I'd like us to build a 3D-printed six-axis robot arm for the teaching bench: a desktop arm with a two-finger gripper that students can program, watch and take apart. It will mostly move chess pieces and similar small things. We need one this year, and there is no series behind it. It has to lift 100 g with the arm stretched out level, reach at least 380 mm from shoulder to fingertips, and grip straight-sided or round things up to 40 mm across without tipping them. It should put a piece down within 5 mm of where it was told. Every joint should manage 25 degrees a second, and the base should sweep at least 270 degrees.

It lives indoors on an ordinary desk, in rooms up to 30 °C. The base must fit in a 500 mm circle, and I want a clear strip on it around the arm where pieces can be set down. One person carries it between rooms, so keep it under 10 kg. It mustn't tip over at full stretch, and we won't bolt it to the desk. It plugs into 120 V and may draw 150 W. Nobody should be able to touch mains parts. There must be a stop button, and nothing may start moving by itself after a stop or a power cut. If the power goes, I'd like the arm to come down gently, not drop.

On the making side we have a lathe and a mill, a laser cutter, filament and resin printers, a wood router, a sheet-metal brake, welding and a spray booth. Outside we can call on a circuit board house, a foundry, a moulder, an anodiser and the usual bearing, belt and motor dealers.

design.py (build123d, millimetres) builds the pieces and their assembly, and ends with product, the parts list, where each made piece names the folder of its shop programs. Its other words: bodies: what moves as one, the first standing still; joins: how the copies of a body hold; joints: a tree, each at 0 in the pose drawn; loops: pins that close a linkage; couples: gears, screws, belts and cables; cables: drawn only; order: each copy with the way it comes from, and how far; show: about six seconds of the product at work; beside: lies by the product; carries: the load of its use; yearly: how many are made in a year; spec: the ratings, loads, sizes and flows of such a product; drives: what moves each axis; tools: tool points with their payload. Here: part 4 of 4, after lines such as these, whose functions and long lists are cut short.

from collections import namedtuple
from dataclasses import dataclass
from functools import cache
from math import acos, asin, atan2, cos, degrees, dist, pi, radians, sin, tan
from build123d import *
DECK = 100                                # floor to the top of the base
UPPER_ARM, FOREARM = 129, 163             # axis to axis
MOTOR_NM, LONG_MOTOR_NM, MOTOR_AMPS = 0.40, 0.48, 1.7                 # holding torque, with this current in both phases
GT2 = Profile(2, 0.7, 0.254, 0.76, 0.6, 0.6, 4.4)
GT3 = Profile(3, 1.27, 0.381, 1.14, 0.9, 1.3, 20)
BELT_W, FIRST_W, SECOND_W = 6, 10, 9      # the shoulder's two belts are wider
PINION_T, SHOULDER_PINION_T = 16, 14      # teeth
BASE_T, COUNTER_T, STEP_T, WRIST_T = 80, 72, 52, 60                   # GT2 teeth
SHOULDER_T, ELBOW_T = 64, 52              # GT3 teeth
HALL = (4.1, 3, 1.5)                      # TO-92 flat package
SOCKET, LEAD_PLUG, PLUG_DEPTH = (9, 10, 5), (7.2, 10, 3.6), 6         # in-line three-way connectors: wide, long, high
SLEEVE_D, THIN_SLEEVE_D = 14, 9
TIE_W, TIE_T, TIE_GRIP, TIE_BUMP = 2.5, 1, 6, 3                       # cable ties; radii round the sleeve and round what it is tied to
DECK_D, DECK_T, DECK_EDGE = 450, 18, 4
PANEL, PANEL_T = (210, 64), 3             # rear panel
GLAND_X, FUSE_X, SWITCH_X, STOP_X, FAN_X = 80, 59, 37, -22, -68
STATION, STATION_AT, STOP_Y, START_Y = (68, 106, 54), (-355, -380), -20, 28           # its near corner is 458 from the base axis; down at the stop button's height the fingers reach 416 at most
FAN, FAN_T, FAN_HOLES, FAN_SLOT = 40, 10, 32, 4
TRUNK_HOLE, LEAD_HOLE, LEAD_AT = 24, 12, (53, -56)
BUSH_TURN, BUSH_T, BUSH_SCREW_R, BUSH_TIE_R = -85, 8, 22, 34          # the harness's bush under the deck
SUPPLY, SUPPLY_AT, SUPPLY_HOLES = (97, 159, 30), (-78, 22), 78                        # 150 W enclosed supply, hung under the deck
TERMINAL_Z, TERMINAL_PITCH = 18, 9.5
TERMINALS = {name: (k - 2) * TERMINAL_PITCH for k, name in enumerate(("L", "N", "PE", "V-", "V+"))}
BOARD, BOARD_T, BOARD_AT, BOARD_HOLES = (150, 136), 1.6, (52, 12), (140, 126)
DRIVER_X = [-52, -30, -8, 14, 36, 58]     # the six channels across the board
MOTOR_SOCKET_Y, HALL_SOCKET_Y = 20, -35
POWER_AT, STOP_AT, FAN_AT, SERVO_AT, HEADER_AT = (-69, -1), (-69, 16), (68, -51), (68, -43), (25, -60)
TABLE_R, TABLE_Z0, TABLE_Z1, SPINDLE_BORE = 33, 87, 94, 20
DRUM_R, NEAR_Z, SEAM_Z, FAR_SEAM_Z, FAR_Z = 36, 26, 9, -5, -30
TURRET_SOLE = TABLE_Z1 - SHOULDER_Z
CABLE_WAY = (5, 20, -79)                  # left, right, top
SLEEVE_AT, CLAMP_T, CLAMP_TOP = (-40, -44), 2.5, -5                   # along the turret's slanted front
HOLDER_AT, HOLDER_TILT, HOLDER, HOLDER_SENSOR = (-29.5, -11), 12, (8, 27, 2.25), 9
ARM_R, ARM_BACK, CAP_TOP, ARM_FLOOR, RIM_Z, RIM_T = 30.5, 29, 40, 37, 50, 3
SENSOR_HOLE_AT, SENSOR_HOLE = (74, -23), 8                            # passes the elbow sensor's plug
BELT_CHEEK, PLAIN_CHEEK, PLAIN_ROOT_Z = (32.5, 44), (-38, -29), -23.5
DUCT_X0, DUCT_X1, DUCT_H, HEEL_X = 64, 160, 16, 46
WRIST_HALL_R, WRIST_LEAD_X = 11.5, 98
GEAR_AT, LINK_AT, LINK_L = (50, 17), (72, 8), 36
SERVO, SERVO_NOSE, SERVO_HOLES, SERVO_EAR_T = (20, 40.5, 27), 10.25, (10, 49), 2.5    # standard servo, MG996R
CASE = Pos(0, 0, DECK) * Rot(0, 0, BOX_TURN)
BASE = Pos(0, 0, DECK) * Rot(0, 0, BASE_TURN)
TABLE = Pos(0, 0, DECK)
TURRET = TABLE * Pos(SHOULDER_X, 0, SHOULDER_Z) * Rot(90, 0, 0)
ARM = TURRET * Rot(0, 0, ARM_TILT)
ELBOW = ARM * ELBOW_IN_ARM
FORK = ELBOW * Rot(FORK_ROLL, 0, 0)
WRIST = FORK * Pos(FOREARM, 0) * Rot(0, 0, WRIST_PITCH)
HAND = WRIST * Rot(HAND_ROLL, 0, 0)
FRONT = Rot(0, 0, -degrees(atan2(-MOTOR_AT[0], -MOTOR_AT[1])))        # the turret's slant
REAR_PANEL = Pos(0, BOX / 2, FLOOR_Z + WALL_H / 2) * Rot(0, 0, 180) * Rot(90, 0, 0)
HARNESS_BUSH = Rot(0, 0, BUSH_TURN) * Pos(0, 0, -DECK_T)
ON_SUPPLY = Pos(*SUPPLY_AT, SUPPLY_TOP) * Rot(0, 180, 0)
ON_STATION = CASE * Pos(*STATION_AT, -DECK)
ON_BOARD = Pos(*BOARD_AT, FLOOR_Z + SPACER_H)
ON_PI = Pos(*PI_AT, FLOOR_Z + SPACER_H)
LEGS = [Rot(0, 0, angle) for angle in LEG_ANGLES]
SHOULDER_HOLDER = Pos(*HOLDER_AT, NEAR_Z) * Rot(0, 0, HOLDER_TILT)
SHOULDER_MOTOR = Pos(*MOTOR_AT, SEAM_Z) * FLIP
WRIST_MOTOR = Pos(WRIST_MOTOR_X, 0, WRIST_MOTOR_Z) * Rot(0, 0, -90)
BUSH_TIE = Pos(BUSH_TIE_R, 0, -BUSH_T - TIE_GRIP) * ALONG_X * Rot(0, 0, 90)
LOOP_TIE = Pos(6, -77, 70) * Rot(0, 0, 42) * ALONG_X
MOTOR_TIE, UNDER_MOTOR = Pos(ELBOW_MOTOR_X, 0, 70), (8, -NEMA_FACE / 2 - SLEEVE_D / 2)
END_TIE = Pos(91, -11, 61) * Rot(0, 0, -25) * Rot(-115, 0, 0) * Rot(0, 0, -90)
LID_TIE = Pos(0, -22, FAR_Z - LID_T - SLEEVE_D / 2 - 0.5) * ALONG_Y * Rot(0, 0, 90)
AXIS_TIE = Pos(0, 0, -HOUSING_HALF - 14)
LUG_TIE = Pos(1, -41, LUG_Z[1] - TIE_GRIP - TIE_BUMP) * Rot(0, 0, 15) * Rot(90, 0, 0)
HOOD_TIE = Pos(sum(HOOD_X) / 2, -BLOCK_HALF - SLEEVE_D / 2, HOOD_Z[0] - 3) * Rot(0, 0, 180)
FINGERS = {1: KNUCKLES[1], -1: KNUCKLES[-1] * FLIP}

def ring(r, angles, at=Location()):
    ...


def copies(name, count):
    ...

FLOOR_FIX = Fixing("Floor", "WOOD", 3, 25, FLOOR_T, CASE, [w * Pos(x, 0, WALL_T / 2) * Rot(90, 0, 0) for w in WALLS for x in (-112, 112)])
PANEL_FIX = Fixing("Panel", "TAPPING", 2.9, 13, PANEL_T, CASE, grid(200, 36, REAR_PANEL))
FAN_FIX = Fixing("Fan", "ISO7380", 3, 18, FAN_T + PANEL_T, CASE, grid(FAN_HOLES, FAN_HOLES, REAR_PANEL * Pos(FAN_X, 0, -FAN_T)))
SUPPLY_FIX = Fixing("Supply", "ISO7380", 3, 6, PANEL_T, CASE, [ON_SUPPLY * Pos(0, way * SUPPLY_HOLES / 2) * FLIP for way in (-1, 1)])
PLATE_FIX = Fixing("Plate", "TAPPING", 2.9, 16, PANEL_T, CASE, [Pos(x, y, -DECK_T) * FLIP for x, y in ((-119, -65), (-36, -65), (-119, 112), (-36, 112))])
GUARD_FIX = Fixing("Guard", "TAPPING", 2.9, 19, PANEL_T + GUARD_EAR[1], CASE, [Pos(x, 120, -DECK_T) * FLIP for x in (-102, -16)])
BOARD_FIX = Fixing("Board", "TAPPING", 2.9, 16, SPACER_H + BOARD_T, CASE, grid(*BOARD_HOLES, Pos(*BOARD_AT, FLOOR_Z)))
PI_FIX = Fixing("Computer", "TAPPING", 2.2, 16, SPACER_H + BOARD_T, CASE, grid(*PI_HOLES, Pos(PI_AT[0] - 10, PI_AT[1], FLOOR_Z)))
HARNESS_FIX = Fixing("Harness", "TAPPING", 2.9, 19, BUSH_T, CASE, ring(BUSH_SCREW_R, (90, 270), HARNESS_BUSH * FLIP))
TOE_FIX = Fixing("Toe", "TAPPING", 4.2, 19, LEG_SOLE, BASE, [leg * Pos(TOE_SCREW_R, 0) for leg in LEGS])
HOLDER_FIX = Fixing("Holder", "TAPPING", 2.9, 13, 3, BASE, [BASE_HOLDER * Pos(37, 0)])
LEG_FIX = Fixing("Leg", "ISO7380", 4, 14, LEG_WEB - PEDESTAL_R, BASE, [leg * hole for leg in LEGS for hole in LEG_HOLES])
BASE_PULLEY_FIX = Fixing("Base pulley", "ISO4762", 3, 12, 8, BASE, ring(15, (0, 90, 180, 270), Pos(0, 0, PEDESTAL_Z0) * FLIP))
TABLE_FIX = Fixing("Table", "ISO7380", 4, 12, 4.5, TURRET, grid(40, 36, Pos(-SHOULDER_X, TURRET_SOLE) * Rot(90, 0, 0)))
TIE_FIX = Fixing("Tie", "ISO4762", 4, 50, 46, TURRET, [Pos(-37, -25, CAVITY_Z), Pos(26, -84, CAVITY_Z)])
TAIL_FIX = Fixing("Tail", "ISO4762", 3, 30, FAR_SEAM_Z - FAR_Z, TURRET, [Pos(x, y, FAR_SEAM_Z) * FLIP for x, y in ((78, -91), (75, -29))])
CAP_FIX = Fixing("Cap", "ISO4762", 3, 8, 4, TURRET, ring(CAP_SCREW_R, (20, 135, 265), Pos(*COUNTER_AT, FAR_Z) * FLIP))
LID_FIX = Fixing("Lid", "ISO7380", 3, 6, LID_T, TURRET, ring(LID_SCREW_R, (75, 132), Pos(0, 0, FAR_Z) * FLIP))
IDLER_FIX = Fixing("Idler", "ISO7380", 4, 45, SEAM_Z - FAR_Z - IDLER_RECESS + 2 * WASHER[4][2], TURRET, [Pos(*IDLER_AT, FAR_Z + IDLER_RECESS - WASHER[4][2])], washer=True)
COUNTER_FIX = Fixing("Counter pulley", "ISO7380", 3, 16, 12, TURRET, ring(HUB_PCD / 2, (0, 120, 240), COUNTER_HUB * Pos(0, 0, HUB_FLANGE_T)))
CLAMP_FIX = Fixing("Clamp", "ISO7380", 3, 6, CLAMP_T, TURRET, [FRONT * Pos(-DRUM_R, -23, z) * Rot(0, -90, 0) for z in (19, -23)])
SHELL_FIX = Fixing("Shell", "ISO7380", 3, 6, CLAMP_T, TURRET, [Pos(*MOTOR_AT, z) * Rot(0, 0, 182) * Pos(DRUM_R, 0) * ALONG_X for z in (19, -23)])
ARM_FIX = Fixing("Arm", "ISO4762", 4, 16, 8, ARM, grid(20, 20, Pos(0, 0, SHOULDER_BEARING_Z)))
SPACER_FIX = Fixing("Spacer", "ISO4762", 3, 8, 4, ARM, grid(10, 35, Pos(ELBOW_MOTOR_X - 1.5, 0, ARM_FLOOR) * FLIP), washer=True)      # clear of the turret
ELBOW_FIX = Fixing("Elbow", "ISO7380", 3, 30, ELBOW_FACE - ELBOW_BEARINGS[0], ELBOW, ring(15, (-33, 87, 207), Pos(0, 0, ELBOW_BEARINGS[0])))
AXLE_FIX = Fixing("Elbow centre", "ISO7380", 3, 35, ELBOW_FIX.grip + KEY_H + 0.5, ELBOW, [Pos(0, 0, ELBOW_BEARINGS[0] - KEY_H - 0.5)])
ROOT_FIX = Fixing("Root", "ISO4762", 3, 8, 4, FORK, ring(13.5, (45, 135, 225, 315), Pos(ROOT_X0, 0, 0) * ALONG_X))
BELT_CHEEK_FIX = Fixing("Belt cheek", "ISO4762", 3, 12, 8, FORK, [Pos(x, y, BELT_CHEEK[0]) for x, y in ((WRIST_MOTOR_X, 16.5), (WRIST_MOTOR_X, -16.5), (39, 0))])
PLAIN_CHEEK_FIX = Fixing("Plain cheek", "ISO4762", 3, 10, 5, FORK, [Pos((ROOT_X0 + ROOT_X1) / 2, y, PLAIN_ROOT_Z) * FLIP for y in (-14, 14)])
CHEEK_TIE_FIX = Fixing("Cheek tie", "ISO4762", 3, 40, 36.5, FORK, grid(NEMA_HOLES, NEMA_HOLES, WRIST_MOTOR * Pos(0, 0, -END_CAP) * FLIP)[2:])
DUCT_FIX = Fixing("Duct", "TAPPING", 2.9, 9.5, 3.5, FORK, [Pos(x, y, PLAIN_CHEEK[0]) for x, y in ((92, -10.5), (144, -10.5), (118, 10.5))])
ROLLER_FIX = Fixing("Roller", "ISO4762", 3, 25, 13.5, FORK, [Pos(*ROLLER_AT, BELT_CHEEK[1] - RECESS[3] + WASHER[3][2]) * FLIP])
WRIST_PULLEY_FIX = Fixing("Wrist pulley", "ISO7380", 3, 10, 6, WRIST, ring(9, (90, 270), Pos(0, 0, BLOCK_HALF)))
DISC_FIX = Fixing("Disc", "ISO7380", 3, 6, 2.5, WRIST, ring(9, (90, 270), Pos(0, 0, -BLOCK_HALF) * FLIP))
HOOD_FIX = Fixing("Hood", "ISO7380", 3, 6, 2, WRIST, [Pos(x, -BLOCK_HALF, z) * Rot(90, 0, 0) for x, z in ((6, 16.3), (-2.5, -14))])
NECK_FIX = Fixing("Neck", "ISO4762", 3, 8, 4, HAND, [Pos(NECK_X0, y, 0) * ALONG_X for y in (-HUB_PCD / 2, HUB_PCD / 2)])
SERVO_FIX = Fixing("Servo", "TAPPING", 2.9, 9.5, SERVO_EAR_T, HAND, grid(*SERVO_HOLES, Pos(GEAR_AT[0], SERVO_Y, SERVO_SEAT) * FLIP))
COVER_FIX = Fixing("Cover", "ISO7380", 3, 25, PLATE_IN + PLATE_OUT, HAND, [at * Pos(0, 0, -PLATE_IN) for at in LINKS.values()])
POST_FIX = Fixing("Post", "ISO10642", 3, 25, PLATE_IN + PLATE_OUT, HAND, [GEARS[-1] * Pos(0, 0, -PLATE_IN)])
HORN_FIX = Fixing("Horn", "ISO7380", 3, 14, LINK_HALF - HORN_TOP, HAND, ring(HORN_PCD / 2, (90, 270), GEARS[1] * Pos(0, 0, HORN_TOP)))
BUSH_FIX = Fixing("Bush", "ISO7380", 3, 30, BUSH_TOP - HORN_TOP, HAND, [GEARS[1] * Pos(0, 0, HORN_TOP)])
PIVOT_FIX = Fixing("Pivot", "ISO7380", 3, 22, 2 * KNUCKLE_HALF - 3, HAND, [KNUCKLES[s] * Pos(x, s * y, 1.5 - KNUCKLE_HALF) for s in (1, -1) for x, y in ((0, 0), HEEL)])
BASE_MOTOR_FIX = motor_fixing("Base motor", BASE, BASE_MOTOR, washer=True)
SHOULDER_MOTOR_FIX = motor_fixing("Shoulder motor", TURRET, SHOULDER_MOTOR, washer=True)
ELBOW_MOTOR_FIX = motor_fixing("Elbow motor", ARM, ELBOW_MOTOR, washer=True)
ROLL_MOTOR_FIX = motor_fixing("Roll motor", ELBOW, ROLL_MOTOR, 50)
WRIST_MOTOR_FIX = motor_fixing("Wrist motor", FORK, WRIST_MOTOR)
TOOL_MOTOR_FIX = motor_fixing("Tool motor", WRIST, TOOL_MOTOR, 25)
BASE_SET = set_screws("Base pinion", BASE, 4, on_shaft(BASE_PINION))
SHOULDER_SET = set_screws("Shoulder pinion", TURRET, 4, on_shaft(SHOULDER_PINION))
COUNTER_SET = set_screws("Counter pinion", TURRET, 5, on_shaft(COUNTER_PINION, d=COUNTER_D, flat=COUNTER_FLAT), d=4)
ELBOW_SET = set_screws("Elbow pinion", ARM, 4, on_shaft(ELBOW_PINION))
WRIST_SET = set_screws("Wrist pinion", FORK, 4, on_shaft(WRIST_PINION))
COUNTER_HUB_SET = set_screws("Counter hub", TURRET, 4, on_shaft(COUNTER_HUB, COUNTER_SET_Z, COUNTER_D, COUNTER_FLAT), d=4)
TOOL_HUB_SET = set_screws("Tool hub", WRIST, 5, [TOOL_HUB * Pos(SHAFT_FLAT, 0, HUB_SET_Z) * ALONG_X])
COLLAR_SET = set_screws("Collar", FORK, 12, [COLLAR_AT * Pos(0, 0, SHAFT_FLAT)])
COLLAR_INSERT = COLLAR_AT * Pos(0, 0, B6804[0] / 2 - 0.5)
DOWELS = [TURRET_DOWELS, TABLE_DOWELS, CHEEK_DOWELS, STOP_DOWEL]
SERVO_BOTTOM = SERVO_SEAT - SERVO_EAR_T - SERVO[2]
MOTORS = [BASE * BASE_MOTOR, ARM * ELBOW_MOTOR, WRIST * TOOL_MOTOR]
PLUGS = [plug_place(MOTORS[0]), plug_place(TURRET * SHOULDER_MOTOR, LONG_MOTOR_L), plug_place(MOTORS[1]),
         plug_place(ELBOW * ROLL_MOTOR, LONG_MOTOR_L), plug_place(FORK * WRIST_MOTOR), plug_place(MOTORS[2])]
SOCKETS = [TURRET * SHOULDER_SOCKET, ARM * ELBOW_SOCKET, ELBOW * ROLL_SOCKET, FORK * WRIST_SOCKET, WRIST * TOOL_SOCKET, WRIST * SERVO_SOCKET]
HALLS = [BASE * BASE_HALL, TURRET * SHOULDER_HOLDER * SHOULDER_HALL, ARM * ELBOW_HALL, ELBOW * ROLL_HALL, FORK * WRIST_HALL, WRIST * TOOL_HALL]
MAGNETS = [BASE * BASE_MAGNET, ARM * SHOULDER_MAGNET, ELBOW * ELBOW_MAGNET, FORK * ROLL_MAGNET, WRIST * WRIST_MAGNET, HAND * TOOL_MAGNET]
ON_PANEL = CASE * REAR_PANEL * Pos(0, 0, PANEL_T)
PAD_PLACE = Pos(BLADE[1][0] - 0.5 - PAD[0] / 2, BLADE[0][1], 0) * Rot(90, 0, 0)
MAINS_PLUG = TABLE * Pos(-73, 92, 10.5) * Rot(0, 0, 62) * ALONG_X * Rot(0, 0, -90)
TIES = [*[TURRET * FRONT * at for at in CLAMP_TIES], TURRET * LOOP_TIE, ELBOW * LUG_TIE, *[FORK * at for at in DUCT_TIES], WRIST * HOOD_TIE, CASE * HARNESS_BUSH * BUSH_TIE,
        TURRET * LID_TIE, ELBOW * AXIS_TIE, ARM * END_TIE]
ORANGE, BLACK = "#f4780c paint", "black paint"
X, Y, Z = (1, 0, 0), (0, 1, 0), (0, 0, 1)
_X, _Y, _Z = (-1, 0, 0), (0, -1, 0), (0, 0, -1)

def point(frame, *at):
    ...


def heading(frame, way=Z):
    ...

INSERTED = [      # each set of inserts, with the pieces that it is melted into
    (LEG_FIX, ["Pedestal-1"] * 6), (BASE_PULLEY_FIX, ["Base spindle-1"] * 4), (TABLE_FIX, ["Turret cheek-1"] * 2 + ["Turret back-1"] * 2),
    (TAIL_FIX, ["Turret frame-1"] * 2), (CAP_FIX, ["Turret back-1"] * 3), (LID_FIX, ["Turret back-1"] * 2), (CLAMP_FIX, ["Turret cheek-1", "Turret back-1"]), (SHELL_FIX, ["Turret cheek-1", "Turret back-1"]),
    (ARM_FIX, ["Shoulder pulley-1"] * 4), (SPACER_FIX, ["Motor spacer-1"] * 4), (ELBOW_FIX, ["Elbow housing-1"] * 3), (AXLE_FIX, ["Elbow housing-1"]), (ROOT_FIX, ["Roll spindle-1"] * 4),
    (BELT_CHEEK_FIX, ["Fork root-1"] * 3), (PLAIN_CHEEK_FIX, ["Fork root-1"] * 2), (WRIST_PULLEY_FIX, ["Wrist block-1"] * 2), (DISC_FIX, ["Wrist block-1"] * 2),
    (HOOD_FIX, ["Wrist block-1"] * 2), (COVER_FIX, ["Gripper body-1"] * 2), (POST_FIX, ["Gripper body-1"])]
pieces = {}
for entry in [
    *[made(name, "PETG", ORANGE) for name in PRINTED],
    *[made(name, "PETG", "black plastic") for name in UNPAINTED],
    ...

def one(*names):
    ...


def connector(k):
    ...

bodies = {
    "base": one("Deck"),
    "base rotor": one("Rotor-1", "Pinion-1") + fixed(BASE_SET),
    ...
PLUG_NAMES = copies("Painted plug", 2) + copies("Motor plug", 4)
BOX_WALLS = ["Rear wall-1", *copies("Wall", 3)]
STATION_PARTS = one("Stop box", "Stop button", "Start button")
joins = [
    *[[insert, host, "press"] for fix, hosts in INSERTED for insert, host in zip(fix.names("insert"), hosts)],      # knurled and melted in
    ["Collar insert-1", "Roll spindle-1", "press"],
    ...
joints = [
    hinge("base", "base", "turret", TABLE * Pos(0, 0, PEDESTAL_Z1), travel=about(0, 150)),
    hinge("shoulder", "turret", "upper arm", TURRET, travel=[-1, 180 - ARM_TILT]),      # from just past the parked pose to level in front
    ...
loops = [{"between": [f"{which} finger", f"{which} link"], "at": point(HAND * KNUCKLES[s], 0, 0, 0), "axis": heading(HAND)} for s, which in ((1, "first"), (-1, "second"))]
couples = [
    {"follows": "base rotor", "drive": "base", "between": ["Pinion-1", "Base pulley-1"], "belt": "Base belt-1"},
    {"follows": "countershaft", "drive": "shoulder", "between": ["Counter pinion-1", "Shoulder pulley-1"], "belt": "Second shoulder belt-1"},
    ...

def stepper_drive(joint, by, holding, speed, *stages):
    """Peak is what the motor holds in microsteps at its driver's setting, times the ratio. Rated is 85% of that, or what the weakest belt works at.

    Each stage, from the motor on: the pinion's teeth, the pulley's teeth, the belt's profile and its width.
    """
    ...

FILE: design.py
# No holding brakes: without power, shorted windings brake the shoulder, elbow, roll and wrist motors with up to 0.12 N m each.
# Bent, the arm sinks at about its working speed; stretched out, it overruns that brake, so it is parked before it is switched off.
# The roll has no gearing: the controller bends the wrist past 30 degrees only with the hand hanging down, so that the roll's brake isn't overrun.
drives = [
    stepper_drive("base", one("Motor-1", "Rotor-1"), MOTOR_NM, 45, (PINION_T, BASE_T, GT2, BELT_W)),
    stepper_drive("shoulder", one("Shoulder motor", "Shoulder rotor"), LONG_MOTOR_NM, 30, (SHOULDER_PINION_T, COUNTER_T, GT2, FIRST_W), (PINION_T, SHOULDER_T, GT3, SECOND_W)),
    stepper_drive("elbow", one("Motor-2", "Rotor-2"), MOTOR_NM, 40, (PINION_T, STEP_T, GT2, BELT_W), (PINION_T, ELBOW_T, GT3, BELT_W)),
    stepper_drive("roll", one("Roll motor", "Roll rotor"), LONG_MOTOR_NM, 90),
    stepper_drive("wrist", one("Wrist motor", "Wrist rotor"), MOTOR_NM, 90, (PINION_T, WRIST_T, GT2, BELT_W)),
    stepper_drive("tool", one("Motor-3", "Rotor-3"), MOTOR_NM, 120),
    {"joint": "grip", "by": ["Servo-1", "Servo horn-1"], "rated": 0.3, "peak": 0.9, "speed": 65, "brake": False},
]


# ---------------------------------------------------------------- order of assembly
def put(names, frame=None, way=Z, travel=40):
    names = names if isinstance(names, list) else [names]
    step = {"put": [name if name.startswith("@") else one(name)[0] for name in names]}
    return step if frame is None else {**step, "from": heading(frame, way), "travel": travel}


def each(fix, part, way, travel, host=None):
    """One step for each direction in which this fixing's screws, inserts or nuts come."""
    hosts = next((hosts for other, hosts in INSERTED if other is fix), [None] * len(fix.places))
    steps = {}
    for name, at, within in zip(fix.names(part), fix.places, hosts):
        if host in (None, within):
            comes = heading(fix.frame * at, way)
            steps.setdefault(tuple(round(v, 3) for v in comes), {"put": [], "from": comes, "travel": travel})["put"].append(name)
    return list(steps.values())


def drive(*fixings, reach=4):
    return [step for fix in fixings for part in ("washer",) * fix.washer + ("screw",) for step in each(fix, part, Z, fix.length + reach)]


def run_on(fix):
    return each(fix, "nut", _Z, 16)


def start(host):
    """A print, with the inserts that are melted into it and the dowels that are pressed into it."""
    melted = [step for fix, hosts in INSERTED if f"{host}-1" in hosts for step in each(fix, "insert", Z, 10, f"{host}-1")]
    return [put(host), *melted, *[put(like.names(), like.frame * like.places[0], Z, like.depth + 3) for like in DOWELS if like.host == host]]


def press_in(name, k, frame, way, travel=15):
    return put([f"{name} outer-{k}", f"{name} inner-{k}"], frame, way, travel)


def glue_in(k, sensor=True):
    return put(f"Hall switch-{k}", HALLS[k - 1], Z, 6) if sensor else put(f"Magnet-{k}", MAGNETS[k - 1], Z, 6)


def lay_belt(name):
    # A closed belt is bent over its pulleys while it is slack, and tensioned after
    return {"put": one(name), "in_place": "wound"}


def group(name, *steps):
    return {"group": name, "steps": [one_step for step in steps for one_step in (step if isinstance(step, list) else [step])]}


def geared_motor(name, case, rotor, pinion_name, fix, motor):
    return group(name, put([case, rotor]), put(pinion_name, motor, Z, 30), drive(fix))


def plug_in(k):
    return put(PLUG_NAMES[k - 1], PLUGS[k - 1], Z, 7)


def connect(k, way=Z, travel=6):
    """An in-line socket is glued down, and its plug pushed in."""
    socket, plug = connector(k)
    return [put(socket, SOCKETS[k - 1], way, travel), put(plug, SOCKETS[k - 1], Y, PLUG_DEPTH + 1)]


PANEL_FRAME = CASE * REAR_PANEL
order = [
    group("rear panel", put("Rear panel"), put([*copies("Gland", 2), "Fuse holder", "Mains switch"], PANEL_FRAME, Z, 45),
          put(copies("Panel nut", 3), PANEL_FRAME, _Z, 45), put("Fan", PANEL_FRAME, _Z, 15), drive(FAN_FIX), run_on(FAN_FIX)),
    group("supply", put("Power supply"), put("Supply plate", CASE, Z, 10), drive(SUPPLY_FIX)),
    group("floor", put("Floor"), put(copies("Foot", 4), CASE, _Z, 10),
          put(copies("Board spacer", 8), CASE, Z, 10), put(["Driver board", "Computer"], CASE, Z, 20), drive(BOARD_FIX, PI_FIX)),
    group("base sensor", put("Base sensor holder"), glue_in(1)),

    geared_motor("shoulder motor", "Shoulder motor", "Shoulder rotor", "Shoulder pinion", SHOULDER_SET, TURRET * SHOULDER_MOTOR),
    group("turret cheek", start("Turret cheek"), press_in("Joint bearing", 4, TURRET, Z), put("Shoulder sensor holder", TURRET, Z, 8), glue_in(2)),
    group("shoulder pulley", start("Shoulder pulley")),
    # Countershaft and step pin each enter one bearing while a tube backs its inner ring; the other bearing follows, pressed on both rings at once.
    group("countershaft", put("Bearing cap"), press_in("Counter bearing", 2, TURRET, _Z), put("Countershaft", TURRET, _Z, 65), press_in("Counter bearing", 1, TURRET, Z, 45),
          put("Shim", TURRET, Z, 35), put("Counter pinion", TURRET, Z, 35), drive(COUNTER_SET), put("Counter hub", TURRET, Z, 20), drive(COUNTER_HUB_SET)),
    group("shoulder roller", put("Shoulder roller"), press_in("Idler bearing", 1, TURRET, Z)),
    # Both shoulder belts go in while the turret lies open, before the idler's bolt passes through the first one's loop.
    group("turret back", start("Turret back"), put("@countershaft", TURRET, _Z, 45), drive(CAP_FIX), lay_belt("Second shoulder belt"),
          put("Short sleeve", TURRET, Z, 25), put("@shoulder roller", TURRET, Z, 25), put("Long sleeve", TURRET, Z, 15), connect(1)),
    group("base spindle", start("Base spindle")),
    group("turret", start("Turret frame"), press_in("Joint bearing", 3, TURRET, _Z), put("@shoulder motor", TURRET, Z, 30), drive(SHOULDER_MOTOR_FIX),
          put("@turret cheek", TURRET, Z, 55), put("@shoulder pulley", TURRET, _Z, 40), lay_belt("First shoulder belt"),
          put("@turret back", TURRET, _Z, 45), drive(TAIL_FIX, TIE_FIX), run_on(TIE_FIX), put("Counter pulley", TURRET, Z, 20), drive(COUNTER_FIX),
          drive(IDLER_FIX), put("Idler nut washer", TURRET, _Z, 10), run_on(IDLER_FIX), put("Belt lid", TURRET, _Z, 10), drive(LID_FIX),
          put("Front shell", TURRET, (-1, -0.5, 0), 15), drive(SHELL_FIX), put("Cable clamp", TURRET * FRONT, _X, 15), drive(CLAMP_FIX),
          put("@base spindle", TABLE, _Z, 15), drive(TABLE_FIX), plug_in(2)),

    geared_motor("base motor", "Motor-1", "Rotor-1", "Pinion-1", BASE_SET, MOTORS[0]),
    group("base pulley", put("Base pulley"), glue_in(1, sensor=False)),
    group("column", start("Pedestal"), press_in("Joint bearing", 1, BASE, _Z), press_in("Joint bearing", 2, BASE, Z), put("@base motor", BASE, Z, 60), drive(BASE_MOTOR_FIX),
          *[put(f"Leg-{k + 1}", BASE * at, X, 20) for k, at in enumerate(LEGS)], drive(LEG_FIX), plug_in(1),
          put("@turret", BASE, Z, 70), put("@base pulley", BASE, _Z, 30), drive(BASE_PULLEY_FIX), lay_belt("Base belt")),

    geared_motor("elbow motor", "Motor-2", "Rotor-2", "Elbow pinion", ELBOW_SET, MOTORS[1]),
    group("step pulley", put("Step pulley"), put("Step pin", ARM, Z, 22), lay_belt("Elbow belt")),
    group("motor spacer", start("Motor spacer"), press_in("Step bearing", 1, ARM, _Z), put("@elbow motor", ARM, Z, 30), drive(ELBOW_MOTOR_FIX),
          put("@step pulley", ARM, _Z, 25), press_in("Step bearing", 2, ARM, Z), lay_belt("First elbow belt")),
    group("upper arm", put("Upper arm"), press_in("Joint bearing", 5, ARM, _Z), press_in("Joint bearing", 6, ARM, Z, 25), glue_in(3), glue_in(2, sensor=False), connect(2),
          put("@motor spacer", ARM, Z, 30), put("Elbow pulley", ARM, Z, 35), drive(SPACER_FIX), plug_in(3)),

    group("roll spindle", start("Roll spindle"), put("Collar insert", FORK * COLLAR_INSERT, Z, 10), put("Pilot pin-1", FORK, X, 10)),
    group("fork root", start("Fork root"), glue_in(4, sensor=False)),
    geared_motor("wrist motor", "Wrist motor", "Wrist rotor", "Pinion-2", WRIST_SET, FORK * WRIST_MOTOR),
    group("plain cheek", put("Plain cheek"), glue_in(5), connect(4), put("Cable duct", FORK, _Z, 10), drive(DUCT_FIX)),
    group("wrist roller", put("Wrist roller"), press_in("Roller bearing", 1, FORK, Z)),
    group("belt cheek", put("Belt cheek"), put("Slot washer-1", FORK, _Z, 5), put("Roller shim", FORK, _Z, 5), put("@wrist roller", FORK, _Z, 10),
          drive(ROLLER_FIX), put("Slot washer-2", FORK, Z, 15), run_on(ROLLER_FIX)),
    group("wrist disc", put("Wrist disc"), glue_in(5, sensor=False)),
    group("wrist hood", put("Wrist hood"), connect(6, Y, 18)),
    # No anvil reaches into the cheeks' blind seats: the wrist bearings go on their pins while a bar fills the block's bore, and the cheeks over the outer rings.
    group("wrist", start("Wrist block"), put("Long wrist pin", WRIST, Z, 15), put("Wrist pin", WRIST, _Z, 15), put("Wrist pulley", WRIST, Z, 20), put("@wrist disc", WRIST, _Z, 20),
          drive(WRIST_PULLEY_FIX, DISC_FIX), press_in("Small bearing", 1, WRIST, Z), press_in("Small bearing", 2, WRIST, _Z),
          glue_in(6), connect(5), put(["Motor-3", "Rotor-3"], WRIST, _X, 45), drive(TOOL_MOTOR_FIX),
          put("@wrist hood", WRIST, _Y, 10), drive(HOOD_FIX), plug_in(6)),
    # The roll motor centres itself in the spindle's reamed bore: the collar's screw is tightened first, the motor's screws after it.
    group("forearm", start("Elbow housing"), press_in("Roll bearing", 1, ELBOW, _X, 25), press_in("Roll bearing", 2, ELBOW, X), glue_in(4), glue_in(3, sensor=False), connect(3),
          put("@roll spindle", ELBOW, X, 70), put("Roll collar", ELBOW, _X, 20), put(["Roll motor", "Roll rotor"], ELBOW, _X, 30), each(COLLAR_SET, "screw", Z, 25), drive(ROLL_MOTOR_FIX), plug_in(4),
          put("@fork root", FORK, X, 15), drive(ROOT_FIX), put("@wrist motor", FORK, _Z, 30), drive(WRIST_MOTOR_FIX), put("@plain cheek", FORK, _Z, 15), drive(PLAIN_CHEEK_FIX, CHEEK_TIE_FIX),
          put("@wrist", FORK, Z, 15), lay_belt("Wrist belt"), put("@belt cheek", FORK, Z, 20), drive(BELT_CHEEK_FIX), plug_in(5)),

    *[group(f"finger {k}", put(f"Finger-{k}"), put(f"Pad-{k}", HAND * FINGERS[s] * PAD_PLACE, Z, 5)) for k, s in ((1, 1), (2, -1))],
    group("tool hub", put("Hub"), press_in("Tool bearing", 1, HAND, _X)),      # on the bench: in the wrist, the motor shuts the anvil out
    group("gripper", start("Gripper body"), glue_in(6, sensor=False), put("Pilot pin-2", HAND, _X, 10), put("@tool hub", HAND, _X, 10), drive(NECK_FIX),
          put(["Servo", "Servo horn"], HAND, _Z, 20), drive(SERVO_FIX, reach=30), put("Drive gear", HAND, Z, 20), drive(HORN_FIX), put("Idle gear", HAND, Z, 20),
          put(copies("Finger link", 2), HAND, Z, 20), put("Gripper cover", HAND, Z, 25), drive(COVER_FIX, POST_FIX), put("Gear bush", HAND, Z, 12), drive(BUSH_FIX),
          put("@finger 1", HAND, Y, 30), put("@finger 2", HAND, _Y, 30), drive(PIVOT_FIX), run_on(PIVOT_FIX)),

    put("Deck"), put("Harness bush", CASE, _Z, 25), *drive(HARNESS_FIX), *[put(wall, CASE, _Z, 80) for wall in BOX_WALLS],

    put("@supply", CASE, _Z, 80), *drive(PLATE_FIX), put("@rear panel", PANEL_FRAME, Z, 50), *drive(PANEL_FIX), put("Mains guard", CASE, _Z, 70), *drive(GUARD_FIX),
    put("@base sensor", BASE, Z, 10), *drive(HOLDER_FIX), put("@column", BASE, Z, 20), *drive(TOE_FIX, reach=70),
    put("@upper arm", ARM, Z, 40), *drive(ARM_FIX), put("@forearm", ARM, _Z, 60), *drive(ELBOW_FIX, AXLE_FIX),
    put("@gripper", HAND, X, 20), *each(TOOL_HUB_SET, "screw", Z, 25),
    {"put": copies("Cable tie", len(TIES)) + ["Motor tie-1"], "in_place": "tied"},
    put("@floor", CASE, _Z, 45), *drive(FLOOR_FIX), put("Mains plug", TABLE, Z, 20),      # the floor is the service cover, and goes on once all is plugged in
    put(STATION_PARTS, TABLE, Z, 20),
]


# ---------------------------------------------------------------- cables
def via(body, frame, *stops):
    """Points on one body; a fourth item is the cable's direction there, else it runs on toward its neighbours."""
    return [(body, Vector(point(frame, *stop[:3])), Vector(heading(frame, stop[3])) if stop[3:] else None) for stop in stops]


def aimed(way):
    chords = [(b[1] - a[1]).normalized() for a, b in zip(way, way[1:])]
    return [(body, at, toward or (before + after).normalized()) for (body, at, toward), before, after in zip(way, chords[:1] + chords, chords + chords[-1:])]


def cable(d, finish, *parts):
    way = aimed([stop for part in parts for stop in part])
    return {"d": d, "finish": finish, "through": [[body, list(at), list(toward)] for body, at, toward in way]}


DUCT_Z = PLAIN_CHEEK[0] - SLEEVE_D / 2
WAY_X, WAY_Y = (CABLE_WAY[0] + CABLE_WAY[1]) / 2, (TURRET_SOLE + CABLE_WAY[2]) / 2
FOREARM_CORES = 24      # the harness's first cores: servo, tool, wrist and roll
# The harness in stretches; each ends where leads leave it. Behind the turret the trunk forks.
TRUNK = {
    "box": via("base", CASE, (112, 8, -38), (120, -50, -36), (88, -100, -35)),      # slack to swing the floor open
    "spindle": via("base", CASE, (42, -104, -34), (10, -72, -32)) + via("base", CASE * HARNESS_BUSH * BUSH_TIE, (0, 0, 0, _Z)) + via("base", CASE * HARNESS_BUSH, (14, 0, -BUSH_T - TIE_GRIP, _X))
    + via("base", TABLE, (0, 0, -DECK_T, Z), (0, 0, 6, Z)) + via("turret", TABLE, (0, 0, TABLE_Z0 + 2, Z)) + via("turret", TURRET, (WAY_X, WAY_Y, -13, _Z), (WAY_X, WAY_Y, FAR_Z, _Z)),
}
NEAR = {      # to the shoulder and the elbow motor; 14 cores leave its sleeve half empty, so that it flattens in the clamp's mouth
    "back": via("turret", TURRET, (-6, -88, -47), (-46, -84, -48)),
    "clamp": via("turret", TURRET, (-62, -59, -55), (-59, -33, -49)) + via("turret", TURRET * FRONT, (*SLEEVE_AT, FAR_Z + 2, Z), (*SLEEVE_AT, NEAR_Z - 2, Z)),
    "shoulder loop": via("turret", TURRET, (-56, -31, 47), (-56, -52, 62), (-45, -75, 68), (-24, -85, 70)) + via("turret", TURRET * LOOP_TIE, (0, 0, 0, Z)),
    "elbow motor": via("upper arm", ARM, (31, -42, 70)) + via("upper arm", ARM * MOTOR_TIE, (UNDER_MOTOR[0] + 4, UNDER_MOTOR[1], 0, X)) + via("upper arm", ARM, (74, -25, 66)),
    "end": via("upper arm", ARM * END_TIE, (0, 0, 0, Z), (0, 0, 4, Z)),
}
FAR = {      # to the forearm, clear of the gap between arm and housing: it bends on the shoulder's axis and twists on the elbow's
    "twist": via("turret", TURRET, (12, -70, -46), (4, -46, -42)) + via("turret", TURRET * LID_TIE, (0, 0, 0, Z))
    + via("upper arm", ARM, (16, 3, -52), (58, 3, -70), (108, 1, -68)) + via("elbow housing", ELBOW * AXIS_TIE, (0, 0, 0, Z)),
    "housing": via("elbow housing", ELBOW, (0, -10, -27.5, _Y)),
    "lug": via("elbow housing", ELBOW, (3, -25, -28), (14, -36, -21), (16, -34, -9), (7, -35.5, 0)),
    "elbow loop": via("elbow housing", ELBOW * LUG_TIE, (0, 0, 0, Z)) + via("elbow housing", ELBOW, (9, -64, 0), (-3, -82, -2), (-20, -106, -2), (-15, -129, -2)) + via("fork", ELBOW, (14, -135, -3), (43, -120, -4), (52, -95, -5), (49, -68, -6)),
    "duct": via("fork", FORK, (DUCT_X0, 0, DUCT_Z, X), (WRIST_LEAD_X - 10, 0, DUCT_Z, X)),
    "wrist loop": via("fork", FORK, (DUCT_X1, 0, DUCT_Z, X), (180, -3, -54), (194, -9, -63)) + via("wrist block", WRIST, (45, -18, -54), (39, -28, -40), (21, -31, -29))
    + via("wrist block", WRIST * HOOD_TIE, (0, 0, 0, Z)),
}


def run(first, last):
    """The harness from the start of one stretch to the end of another."""
    stretches = {**TRUNK, **(NEAR if last in NEAR else FAR)}
    names = [name for name, stretch in stretches.items() for _ in stretch]
    return aimed([stop for stretch in stretches.values() for stop in stretch])[names.index(first):names.index(last) + len(stretches[last])]


def strand(until, n):
    """The way of the harness's nth core, beside the others, to the end of a stretch."""
    side, way = Vector(1, 0).rotate(Axis.Z, 137.5 * n), []
    for k, (body, at, toward) in enumerate(run("box", until)):
        forked = until in NEAR and k >= sum(map(len, TRUNK.values()))
        side = (side - toward * side.dot(toward)).normalized()
        way.append((body, at + side * 0.85 * (n - FOREARM_CORES * forked + 0.5) ** 0.5, toward))
    return way


def beside(way, frame, by):
    return [(body, at + Vector(heading(frame, X)) * by, toward) for body, at, toward in way]


def from_socket(x, y, lift):
    return via("base", CASE * ON_BOARD, (x, y, BOARD_T + 5, Z), (x - 3, y - 4, lift))


def lead(cores, d, finish, socket, until, first, last, end, end_frame, end_pitch):
    """Cores from a socket on the board along the harness, as its cores from first on; they fan out at their end."""
    pins = [k - (cores - 1) / 2 for k in range(cores)]
    return [cable(d, finish, beside(socket, CASE, 2.5 * pin), strand(until, first + k), beside(last, end_frame, d * pin), beside(end, end_frame, end_pitch * pin))
            for k, pin in enumerate(pins)]


def motor_lead(axis, until, finish, body, last):
    plug = PLUGS[axis - 1]
    return lead(4, 1.3, finish, from_socket(DRIVER_X[axis - 1], MOTOR_SOCKET_Y, 34), until, 7 * (6 - axis) + 3, last, via(body, plug, (0, 0, 8, _Z)), plug, 2.6)


def on_hall(axis, body, way=Y):
    return via(body, HALLS[axis - 1], (0, -way[1] * HALL[1] / 2, -HALL[2] / 2, way))


def into_plug(k, body):
    return via(body, SOCKETS[k - 1], (0, LEAD_PLUG[1] - PLUG_DEPTH, SOCKET[2] / 2, _Y))


def into_socket(k, body):
    return via(body, SOCKETS[k - 1], (0, -SOCKET[1], SOCKET[2] / 2, Y))


def pigtail(d, finish, start, start_frame, way, end, end_frame):
    """Three cores from a connector to the part that they stay with."""
    return [cable(d, finish, beside(back(start), start_frame, 2 * pin), beside(way, end_frame, d * pin), beside(end, end_frame, max(d, 1.27) * pin)) for pin in (-1, 0, 1)]


def hall_lead(axis, until, last, end, end_frame, pitch=2):
    return lead(3, 0.8, GREY, from_socket(DRIVER_X[axis - 1], HALL_SOCKET_Y, 26), until, 7 * (6 - axis) + 7, last, end, end_frame, pitch)


def plugged_hall(axis, until, body, last, tail, way=Y):
    """The lead to a sensor's plug, and the pigtail, glued along its link, from the socket to the sensor."""
    k = axis - 1
    return hall_lead(axis, until, last, into_plug(k, body), SOCKETS[k - 1]) + pigtail(0.8, GREY, into_socket(k, body), SOCKETS[k - 1], tail, on_hall(axis, body, way), HALLS[axis - 1])


def on_supply(name):
    return via("base", CASE * ON_SUPPLY, (TERMINALS[name], SUPPLY[1] / 2 + 6, TERMINAL_Z + 3), (TERMINALS[name], SUPPLY[1] / 2 - 6, TERMINAL_Z + 0.8, _Y))


def off_supply(name, inset=5):
    return via("base", CASE * ON_SUPPLY, (TERMINALS[name], SUPPLY[1] / 2 - inset, TERMINAL_Z + 0.8, Z))


def on_terminal(at, y):
    return via("base", CASE * ON_BOARD, (at[0] - 20, at[1] + y, BOARD_T + 4), (at[0] - 4, at[1] + y, BOARD_T + 3.5, X))


def behind_panel(*stops):
    return via("base", ON_PANEL, *stops)


def back(way):
    return [(body, at, toward and -toward) for body, at, toward in way[::-1]]


GREY, SLEEVE = "grey plastic", "#232426 plastic"
LEAD_HOLE_AT = CASE * Pos(*LEAD_AT)
CORD_Z = 3.3

# Mains: 120 V, 18 AWG, all inside the guard. Live: cord, fuse T4 A, switch, supply L. Neutral and earth, the longest wire, go straight to the supply; its case and its 0 V are earthed.
# 24 V 6.5 A from the supply to the board's terminal and fuse. From there: the fan; two 5 V 2 A converters, for the computer and for the servo, which keeps its grip in a stop; and the stop station.
# The servo's converter is fed through relay K6. The start button pulls it in through a diode, and it then holds itself until the 24 V fail: a stop leaves it closed, and the mains coming back leaves it open.
# Motor rail: through relay K1 (8 A). Its coil hangs on the stop button, and only the start button pulls it in: releasing the stop, or the mains coming back, starts nothing.
# With K1, K2 to K5 drop out and short the windings of the shoulder, elbow, roll and wrist motors, which brakes the arm as it comes down.
# On that rail: six DRV8825 drivers, set as in AMPS; a four-core lead (0.25 mm2) from each to its stepper.
# 5 V 2 A: the computer, through the 40-way ribbon, which also carries step, direction, enable, the servo's pulse, the sensors' signals,
# the motor rail's state and the faults of the shoulder, elbow, roll and wrist drivers. After a stop or a fault it ends the program and asks for homing.
# 3.3 V from a regulator on the board: the drivers' mode pins, and six Hall switches with pull-ups, each on a three-core lead. No holding brakes, no encoders.
cables = [
    cable(SLEEVE_D, SLEEVE, run("back", "end")), cable(SLEEVE_D, SLEEVE, run("twist", "twist")), cable(THIN_SLEEVE_D, SLEEVE, run("lug", "lug")), cable(SLEEVE_D, SLEEVE, run("elbow loop", "wrist loop")),

    *motor_lead(1, "box", ORANGE, "base", via("base", LEAD_HOLE_AT, (0, -1, -DECK_T - 2, Z), (0, -1, 0, Z)) + via("base", BASE, (87, -13, 27), (96, -1, 50))),
    *motor_lead(2, "shoulder loop", ORANGE, "turret", via("turret", TURRET, (24, -72, 60), (34, -63, 52), (26, -54, 50))),      # with slack for the loop to rise
    *motor_lead(3, "end", GREY, "upper arm", via("upper arm", ARM, (95, 1, 62), (91, 2, 74), (83, 0, 82))),
    *motor_lead(4, "housing", GREY, "elbow housing", via("elbow housing", ELBOW, (-10, -25, -27), (-30, -30, -18), (-52, -33, -7), (-73, -38, -1))),
    *motor_lead(5, "elbow loop", GREY, "fork", via("fork", FORK, (50, -12, -48), (50, -26, -36), (57, -36, -23))),
    *motor_lead(6, "wrist loop", GREY, "wrist block", via("wrist block", WRIST, (4.5, -28, -4), (-2, -27.5, 2, _X), (-28, -31, 1), (-41, -35, 0))),

    *hall_lead(1, "box", via("base", LEAD_HOLE_AT, (0, 3, -DECK_T - 2, Z), (0, 3, -1, Z))
               + via("base", TABLE, (29, -55, 5), (20, -34, 1), (4, -21, 1), (-12, -22, 1), (-30, -30, 1), (-46, -27, 1), (-51, -19, 4), (-41, -15, 8)), on_hall(1, "base"), HALLS[0], 1.27),
    *plugged_hall(2, "back", "turret", via("turret", TURRET, (-52, -72, -37)),
                  via("turret", TURRET, (-52, -33, -33)) + via("turret", TURRET * FRONT, (SLEEVE_AT[0] + 4, SLEEVE_AT[1], FAR_Z + 5, Z), (SLEEVE_AT[0] + 4, SLEEVE_AT[1], NEAR_Z - 2, Z))
                  + via("turret", TURRET, (-44, -29, 29), (-34, -33, 28)) + via("turret", TURRET * SHOULDER_HOLDER, (0, -HOLDER[1] / 2, HOLDER[2] - HALL[2] / 2, Y))),
    *plugged_hall(3, "elbow motor", "upper arm", via("upper arm", ARM, (SENSOR_HOLE_AT[0] + 3, SENSOR_HOLE_AT[1], RIM_Z), (*SENSOR_HOLE_AT, ARM_BACK + 3, _Z)),
                  via("upper arm", ARM * Pos(UPPER_ARM, 0), *[tuple(at.position) for at in ring(ARM_R + 1.7, (235, 275, 315, 355, 30), Pos(0, 0, ARM_BACK - 2))], (23, 24.5, 24)), way=_Y),
    *plugged_hall(4, "housing", "elbow housing", [], via("elbow housing", ELBOW, (26, -19, -24), (26, -24.5, -17), (27.5, -26, -4))),
    *plugged_hall(5, "duct", "fork", via("fork", FORK, (WRIST_LEAD_X, 0, PLAIN_CHEEK[0] + 2, Z), (WRIST_LEAD_X + 3, 0, PLAIN_CHEEK[1] + 1.5)),
                  via("fork", FORK, (134, 0, PLAIN_CHEEK[1] + 0.7), (142, 0, PLAIN_CHEEK[1] + 0.5)), way=_Y),
    *plugged_hall(6, "wrist loop", "wrist block", [], via("wrist block", WRIST, (14, -25.5, 10), (17, -25.5, 5), (16, -24.5, 0.5))),

    *lead(3, 1.3, GREY, from_socket(*SERVO_AT, 26), "wrist loop", 0, via("wrist block", WRIST, (4, -32, -2)), into_socket(6, "wrist block"), SOCKETS[5], 2),
    *pigtail(1.3, ORANGE, into_plug(6, "wrist block"), SOCKETS[5],
             via("wrist block", WRIST, (25, -36, 14), (27, -38, 28)) + via("hand", HAND, (42, 59, 0), (55, 63, -25), (54, 58, -42), (51, 42, -48)),
             via("hand", HAND, (GEAR_AT[0], GEAR_AT[1] + SERVO_NOSE + 3, SERVO_BOTTOM + 4, _Y)), HAND),

    cable(6.5, "black rubber", via("base", MAINS_PLUG, (0, 0, 0, _Z)),
          via("base", TABLE, (-92, 66, CORD_Z + 1), *[(x, y, CORD_Z) for x, y in ((-100, 10), (-94, -29), (-71, -68), (-45, -115), (-22, -143), (10, -161), (55, -169), (105, -164), (147, -145), (186, -105), (218, -52))],
              (235, 10, CORD_Z), (227, 55, -2), (204, 105, -24), (140, 180, -50), (60, 240, -52)),
          behind_panel((GLAND_X, 0, 50, _Z), (GLAND_X, 0, -14, _Z))),
    cable(2.2, "black plastic", behind_panel((GLAND_X - 1.5, 0, -14, _Z), (GLAND_X - 11, -3, -39), (FUSE_X, 0, -28, Z))),
    cable(2.2, "black plastic", behind_panel((FUSE_X - 5, 0, -22, _X), (SWITCH_X + 9, 0, -25), (SWITCH_X + 3, 0, -17, Z))),
    cable(2.2, "black plastic", behind_panel((SWITCH_X - 3, 0, -17, _Z), (SWITCH_X + 6, 5, -34)), on_supply("L")),
    cable(2.2, "white plastic", behind_panel((GLAND_X, 1.5, -14, _Z), (GLAND_X - 6, 7, -30)), on_supply("N")),
    cable(2.2, "green plastic", behind_panel((GLAND_X + 1.5, -1, -14, _Z), (GLAND_X + 8, -8, -28), (GLAND_X + 1, -5, -38)), on_supply("PE")),
    cable(1.5, "green plastic", off_supply("PE", 10), via("base", CASE * ON_SUPPLY, (TERMINAL_PITCH / 2, SUPPLY[1] / 2 - 10, SUPPLY[2] - 2, X)), back(off_supply("V-", 10))),
    # What goes to the board has slack for the floor's 45 of travel and more.
    *[cable(2.6, finish, off_supply(name), via("base", CASE, (-93 + y, 86, -66), (-100 + y, 45, -76), (-88 + y, -8 + y, -78), (-58, -4 + y, -76)), on_terminal(POWER_AT, y))
      for name, finish, y in (("V+", "red plastic", -2.5), ("V-", "black plastic", 2.5))],
    *[cable(2, "red plastic", behind_panel((STOP_X + 0.4 * y, 0, -14, _Z)), via("base", CASE, (8 + y / 2, 100, -50), (-16, 72 - y / 2, -56), (-52 + y, 58 - y, -64), (-58 + y, 38 + y, -71)), on_terminal(STOP_AT, y))
      for y in (5, 0, -5)],
    cable(6.5, "black rubber", via("base", ON_STATION, (0, STATION[1] / 2 - 8, 16, Y), (0, STATION[1] / 2 + 20, 16, Y)),
          via("base", CASE, *[(x, y, CORD_Z - DECK) for x, y in ((-335, -190), (-290, -115), (-240, -40), (-200, 30), (-174, 115), (-130, 178), (-60, 200))], (-8, 214, -80)),
          behind_panel((STOP_X, 0, 30, _Z), (STOP_X, 0, -14, _Z))),
    *[cable(1.2, finish, behind_panel((FAN_X - 11, y - 17.5, -PANEL_T - FAN_T, _Z)), via("base", CASE * ON_BOARD, (10, 95, 26 + y), (66, 50, 26 + y), (FAN_AT[0] + 5, FAN_AT[1] + y + 12, 22), (FAN_AT[0], FAN_AT[1] + y, BOARD_T + 5, _Z)))
      for finish, y in (("red plastic", 1.25), ("black plastic", -1.25))],
    cable(1.2, GREY, via("base", CASE * ON_BOARD, (*HEADER_AT, BOARD_T + 6, Z), (HEADER_AT[0] - 14, HEADER_AT[1] - 10, 30)), via("base", CASE * ON_PI, (-10, 24.5, 10, _Z))),
]

product = {
    "name": "Desktop six-axis printed robot arm",
    "yearly": 1,
    "pieces": pieces,
    "bodies": bodies,
    "joins": joins,
    "joints": joints,
    "loops": loops,
    "couples": couples,
    "drives": drives,
    "tools": [{"on": "Gripper body-1", "at": point(HAND, 130, 0, 0), "payload_kg": 0.1}],
    "carries": [{"on": copies("Pad", 2), "newtons": 1}],
    "beside": STATION_PARTS,
    "cables": cables,
    "order": order,
    "show": [
        {"move": {"shoulder": 70, "elbow": -55}, "seconds": 1.2},
        {"move": {"shoulder": 115, "elbow": -52, "roll": 79, "wrist": 75, "tool": 150, "grip": 14}, "seconds": 1.1},
        {"move": {"shoulder": 132, "elbow": -43, "wrist": 51}, "seconds": 0.6},
        {"move": {"grip": -40}, "seconds": 0.4},
        {"move": {"shoulder": 105, "elbow": -60, "wrist": 70, "base": 35}, "seconds": 0.7},
        {"move": {"shoulder": 132, "elbow": -43, "wrist": 51, "base": 70, "tool": 60}, "seconds": 0.8},
        {"move": {"grip": 14}, "seconds": 0.4},
        {"move": {"shoulder": 90, "elbow": -125, "roll": 0, "wrist": 0, "tool": 0, "base": 0}, "seconds": 1.3},
    ],
    "spec": {
        "grams": 7400,      # an estimate: 3.2 kg of arm, the rest the wooden base with its electronics
        "size": [DECK_D, DECK_D, None],
        "volts": 120,
        "watts": 150,
    },
}
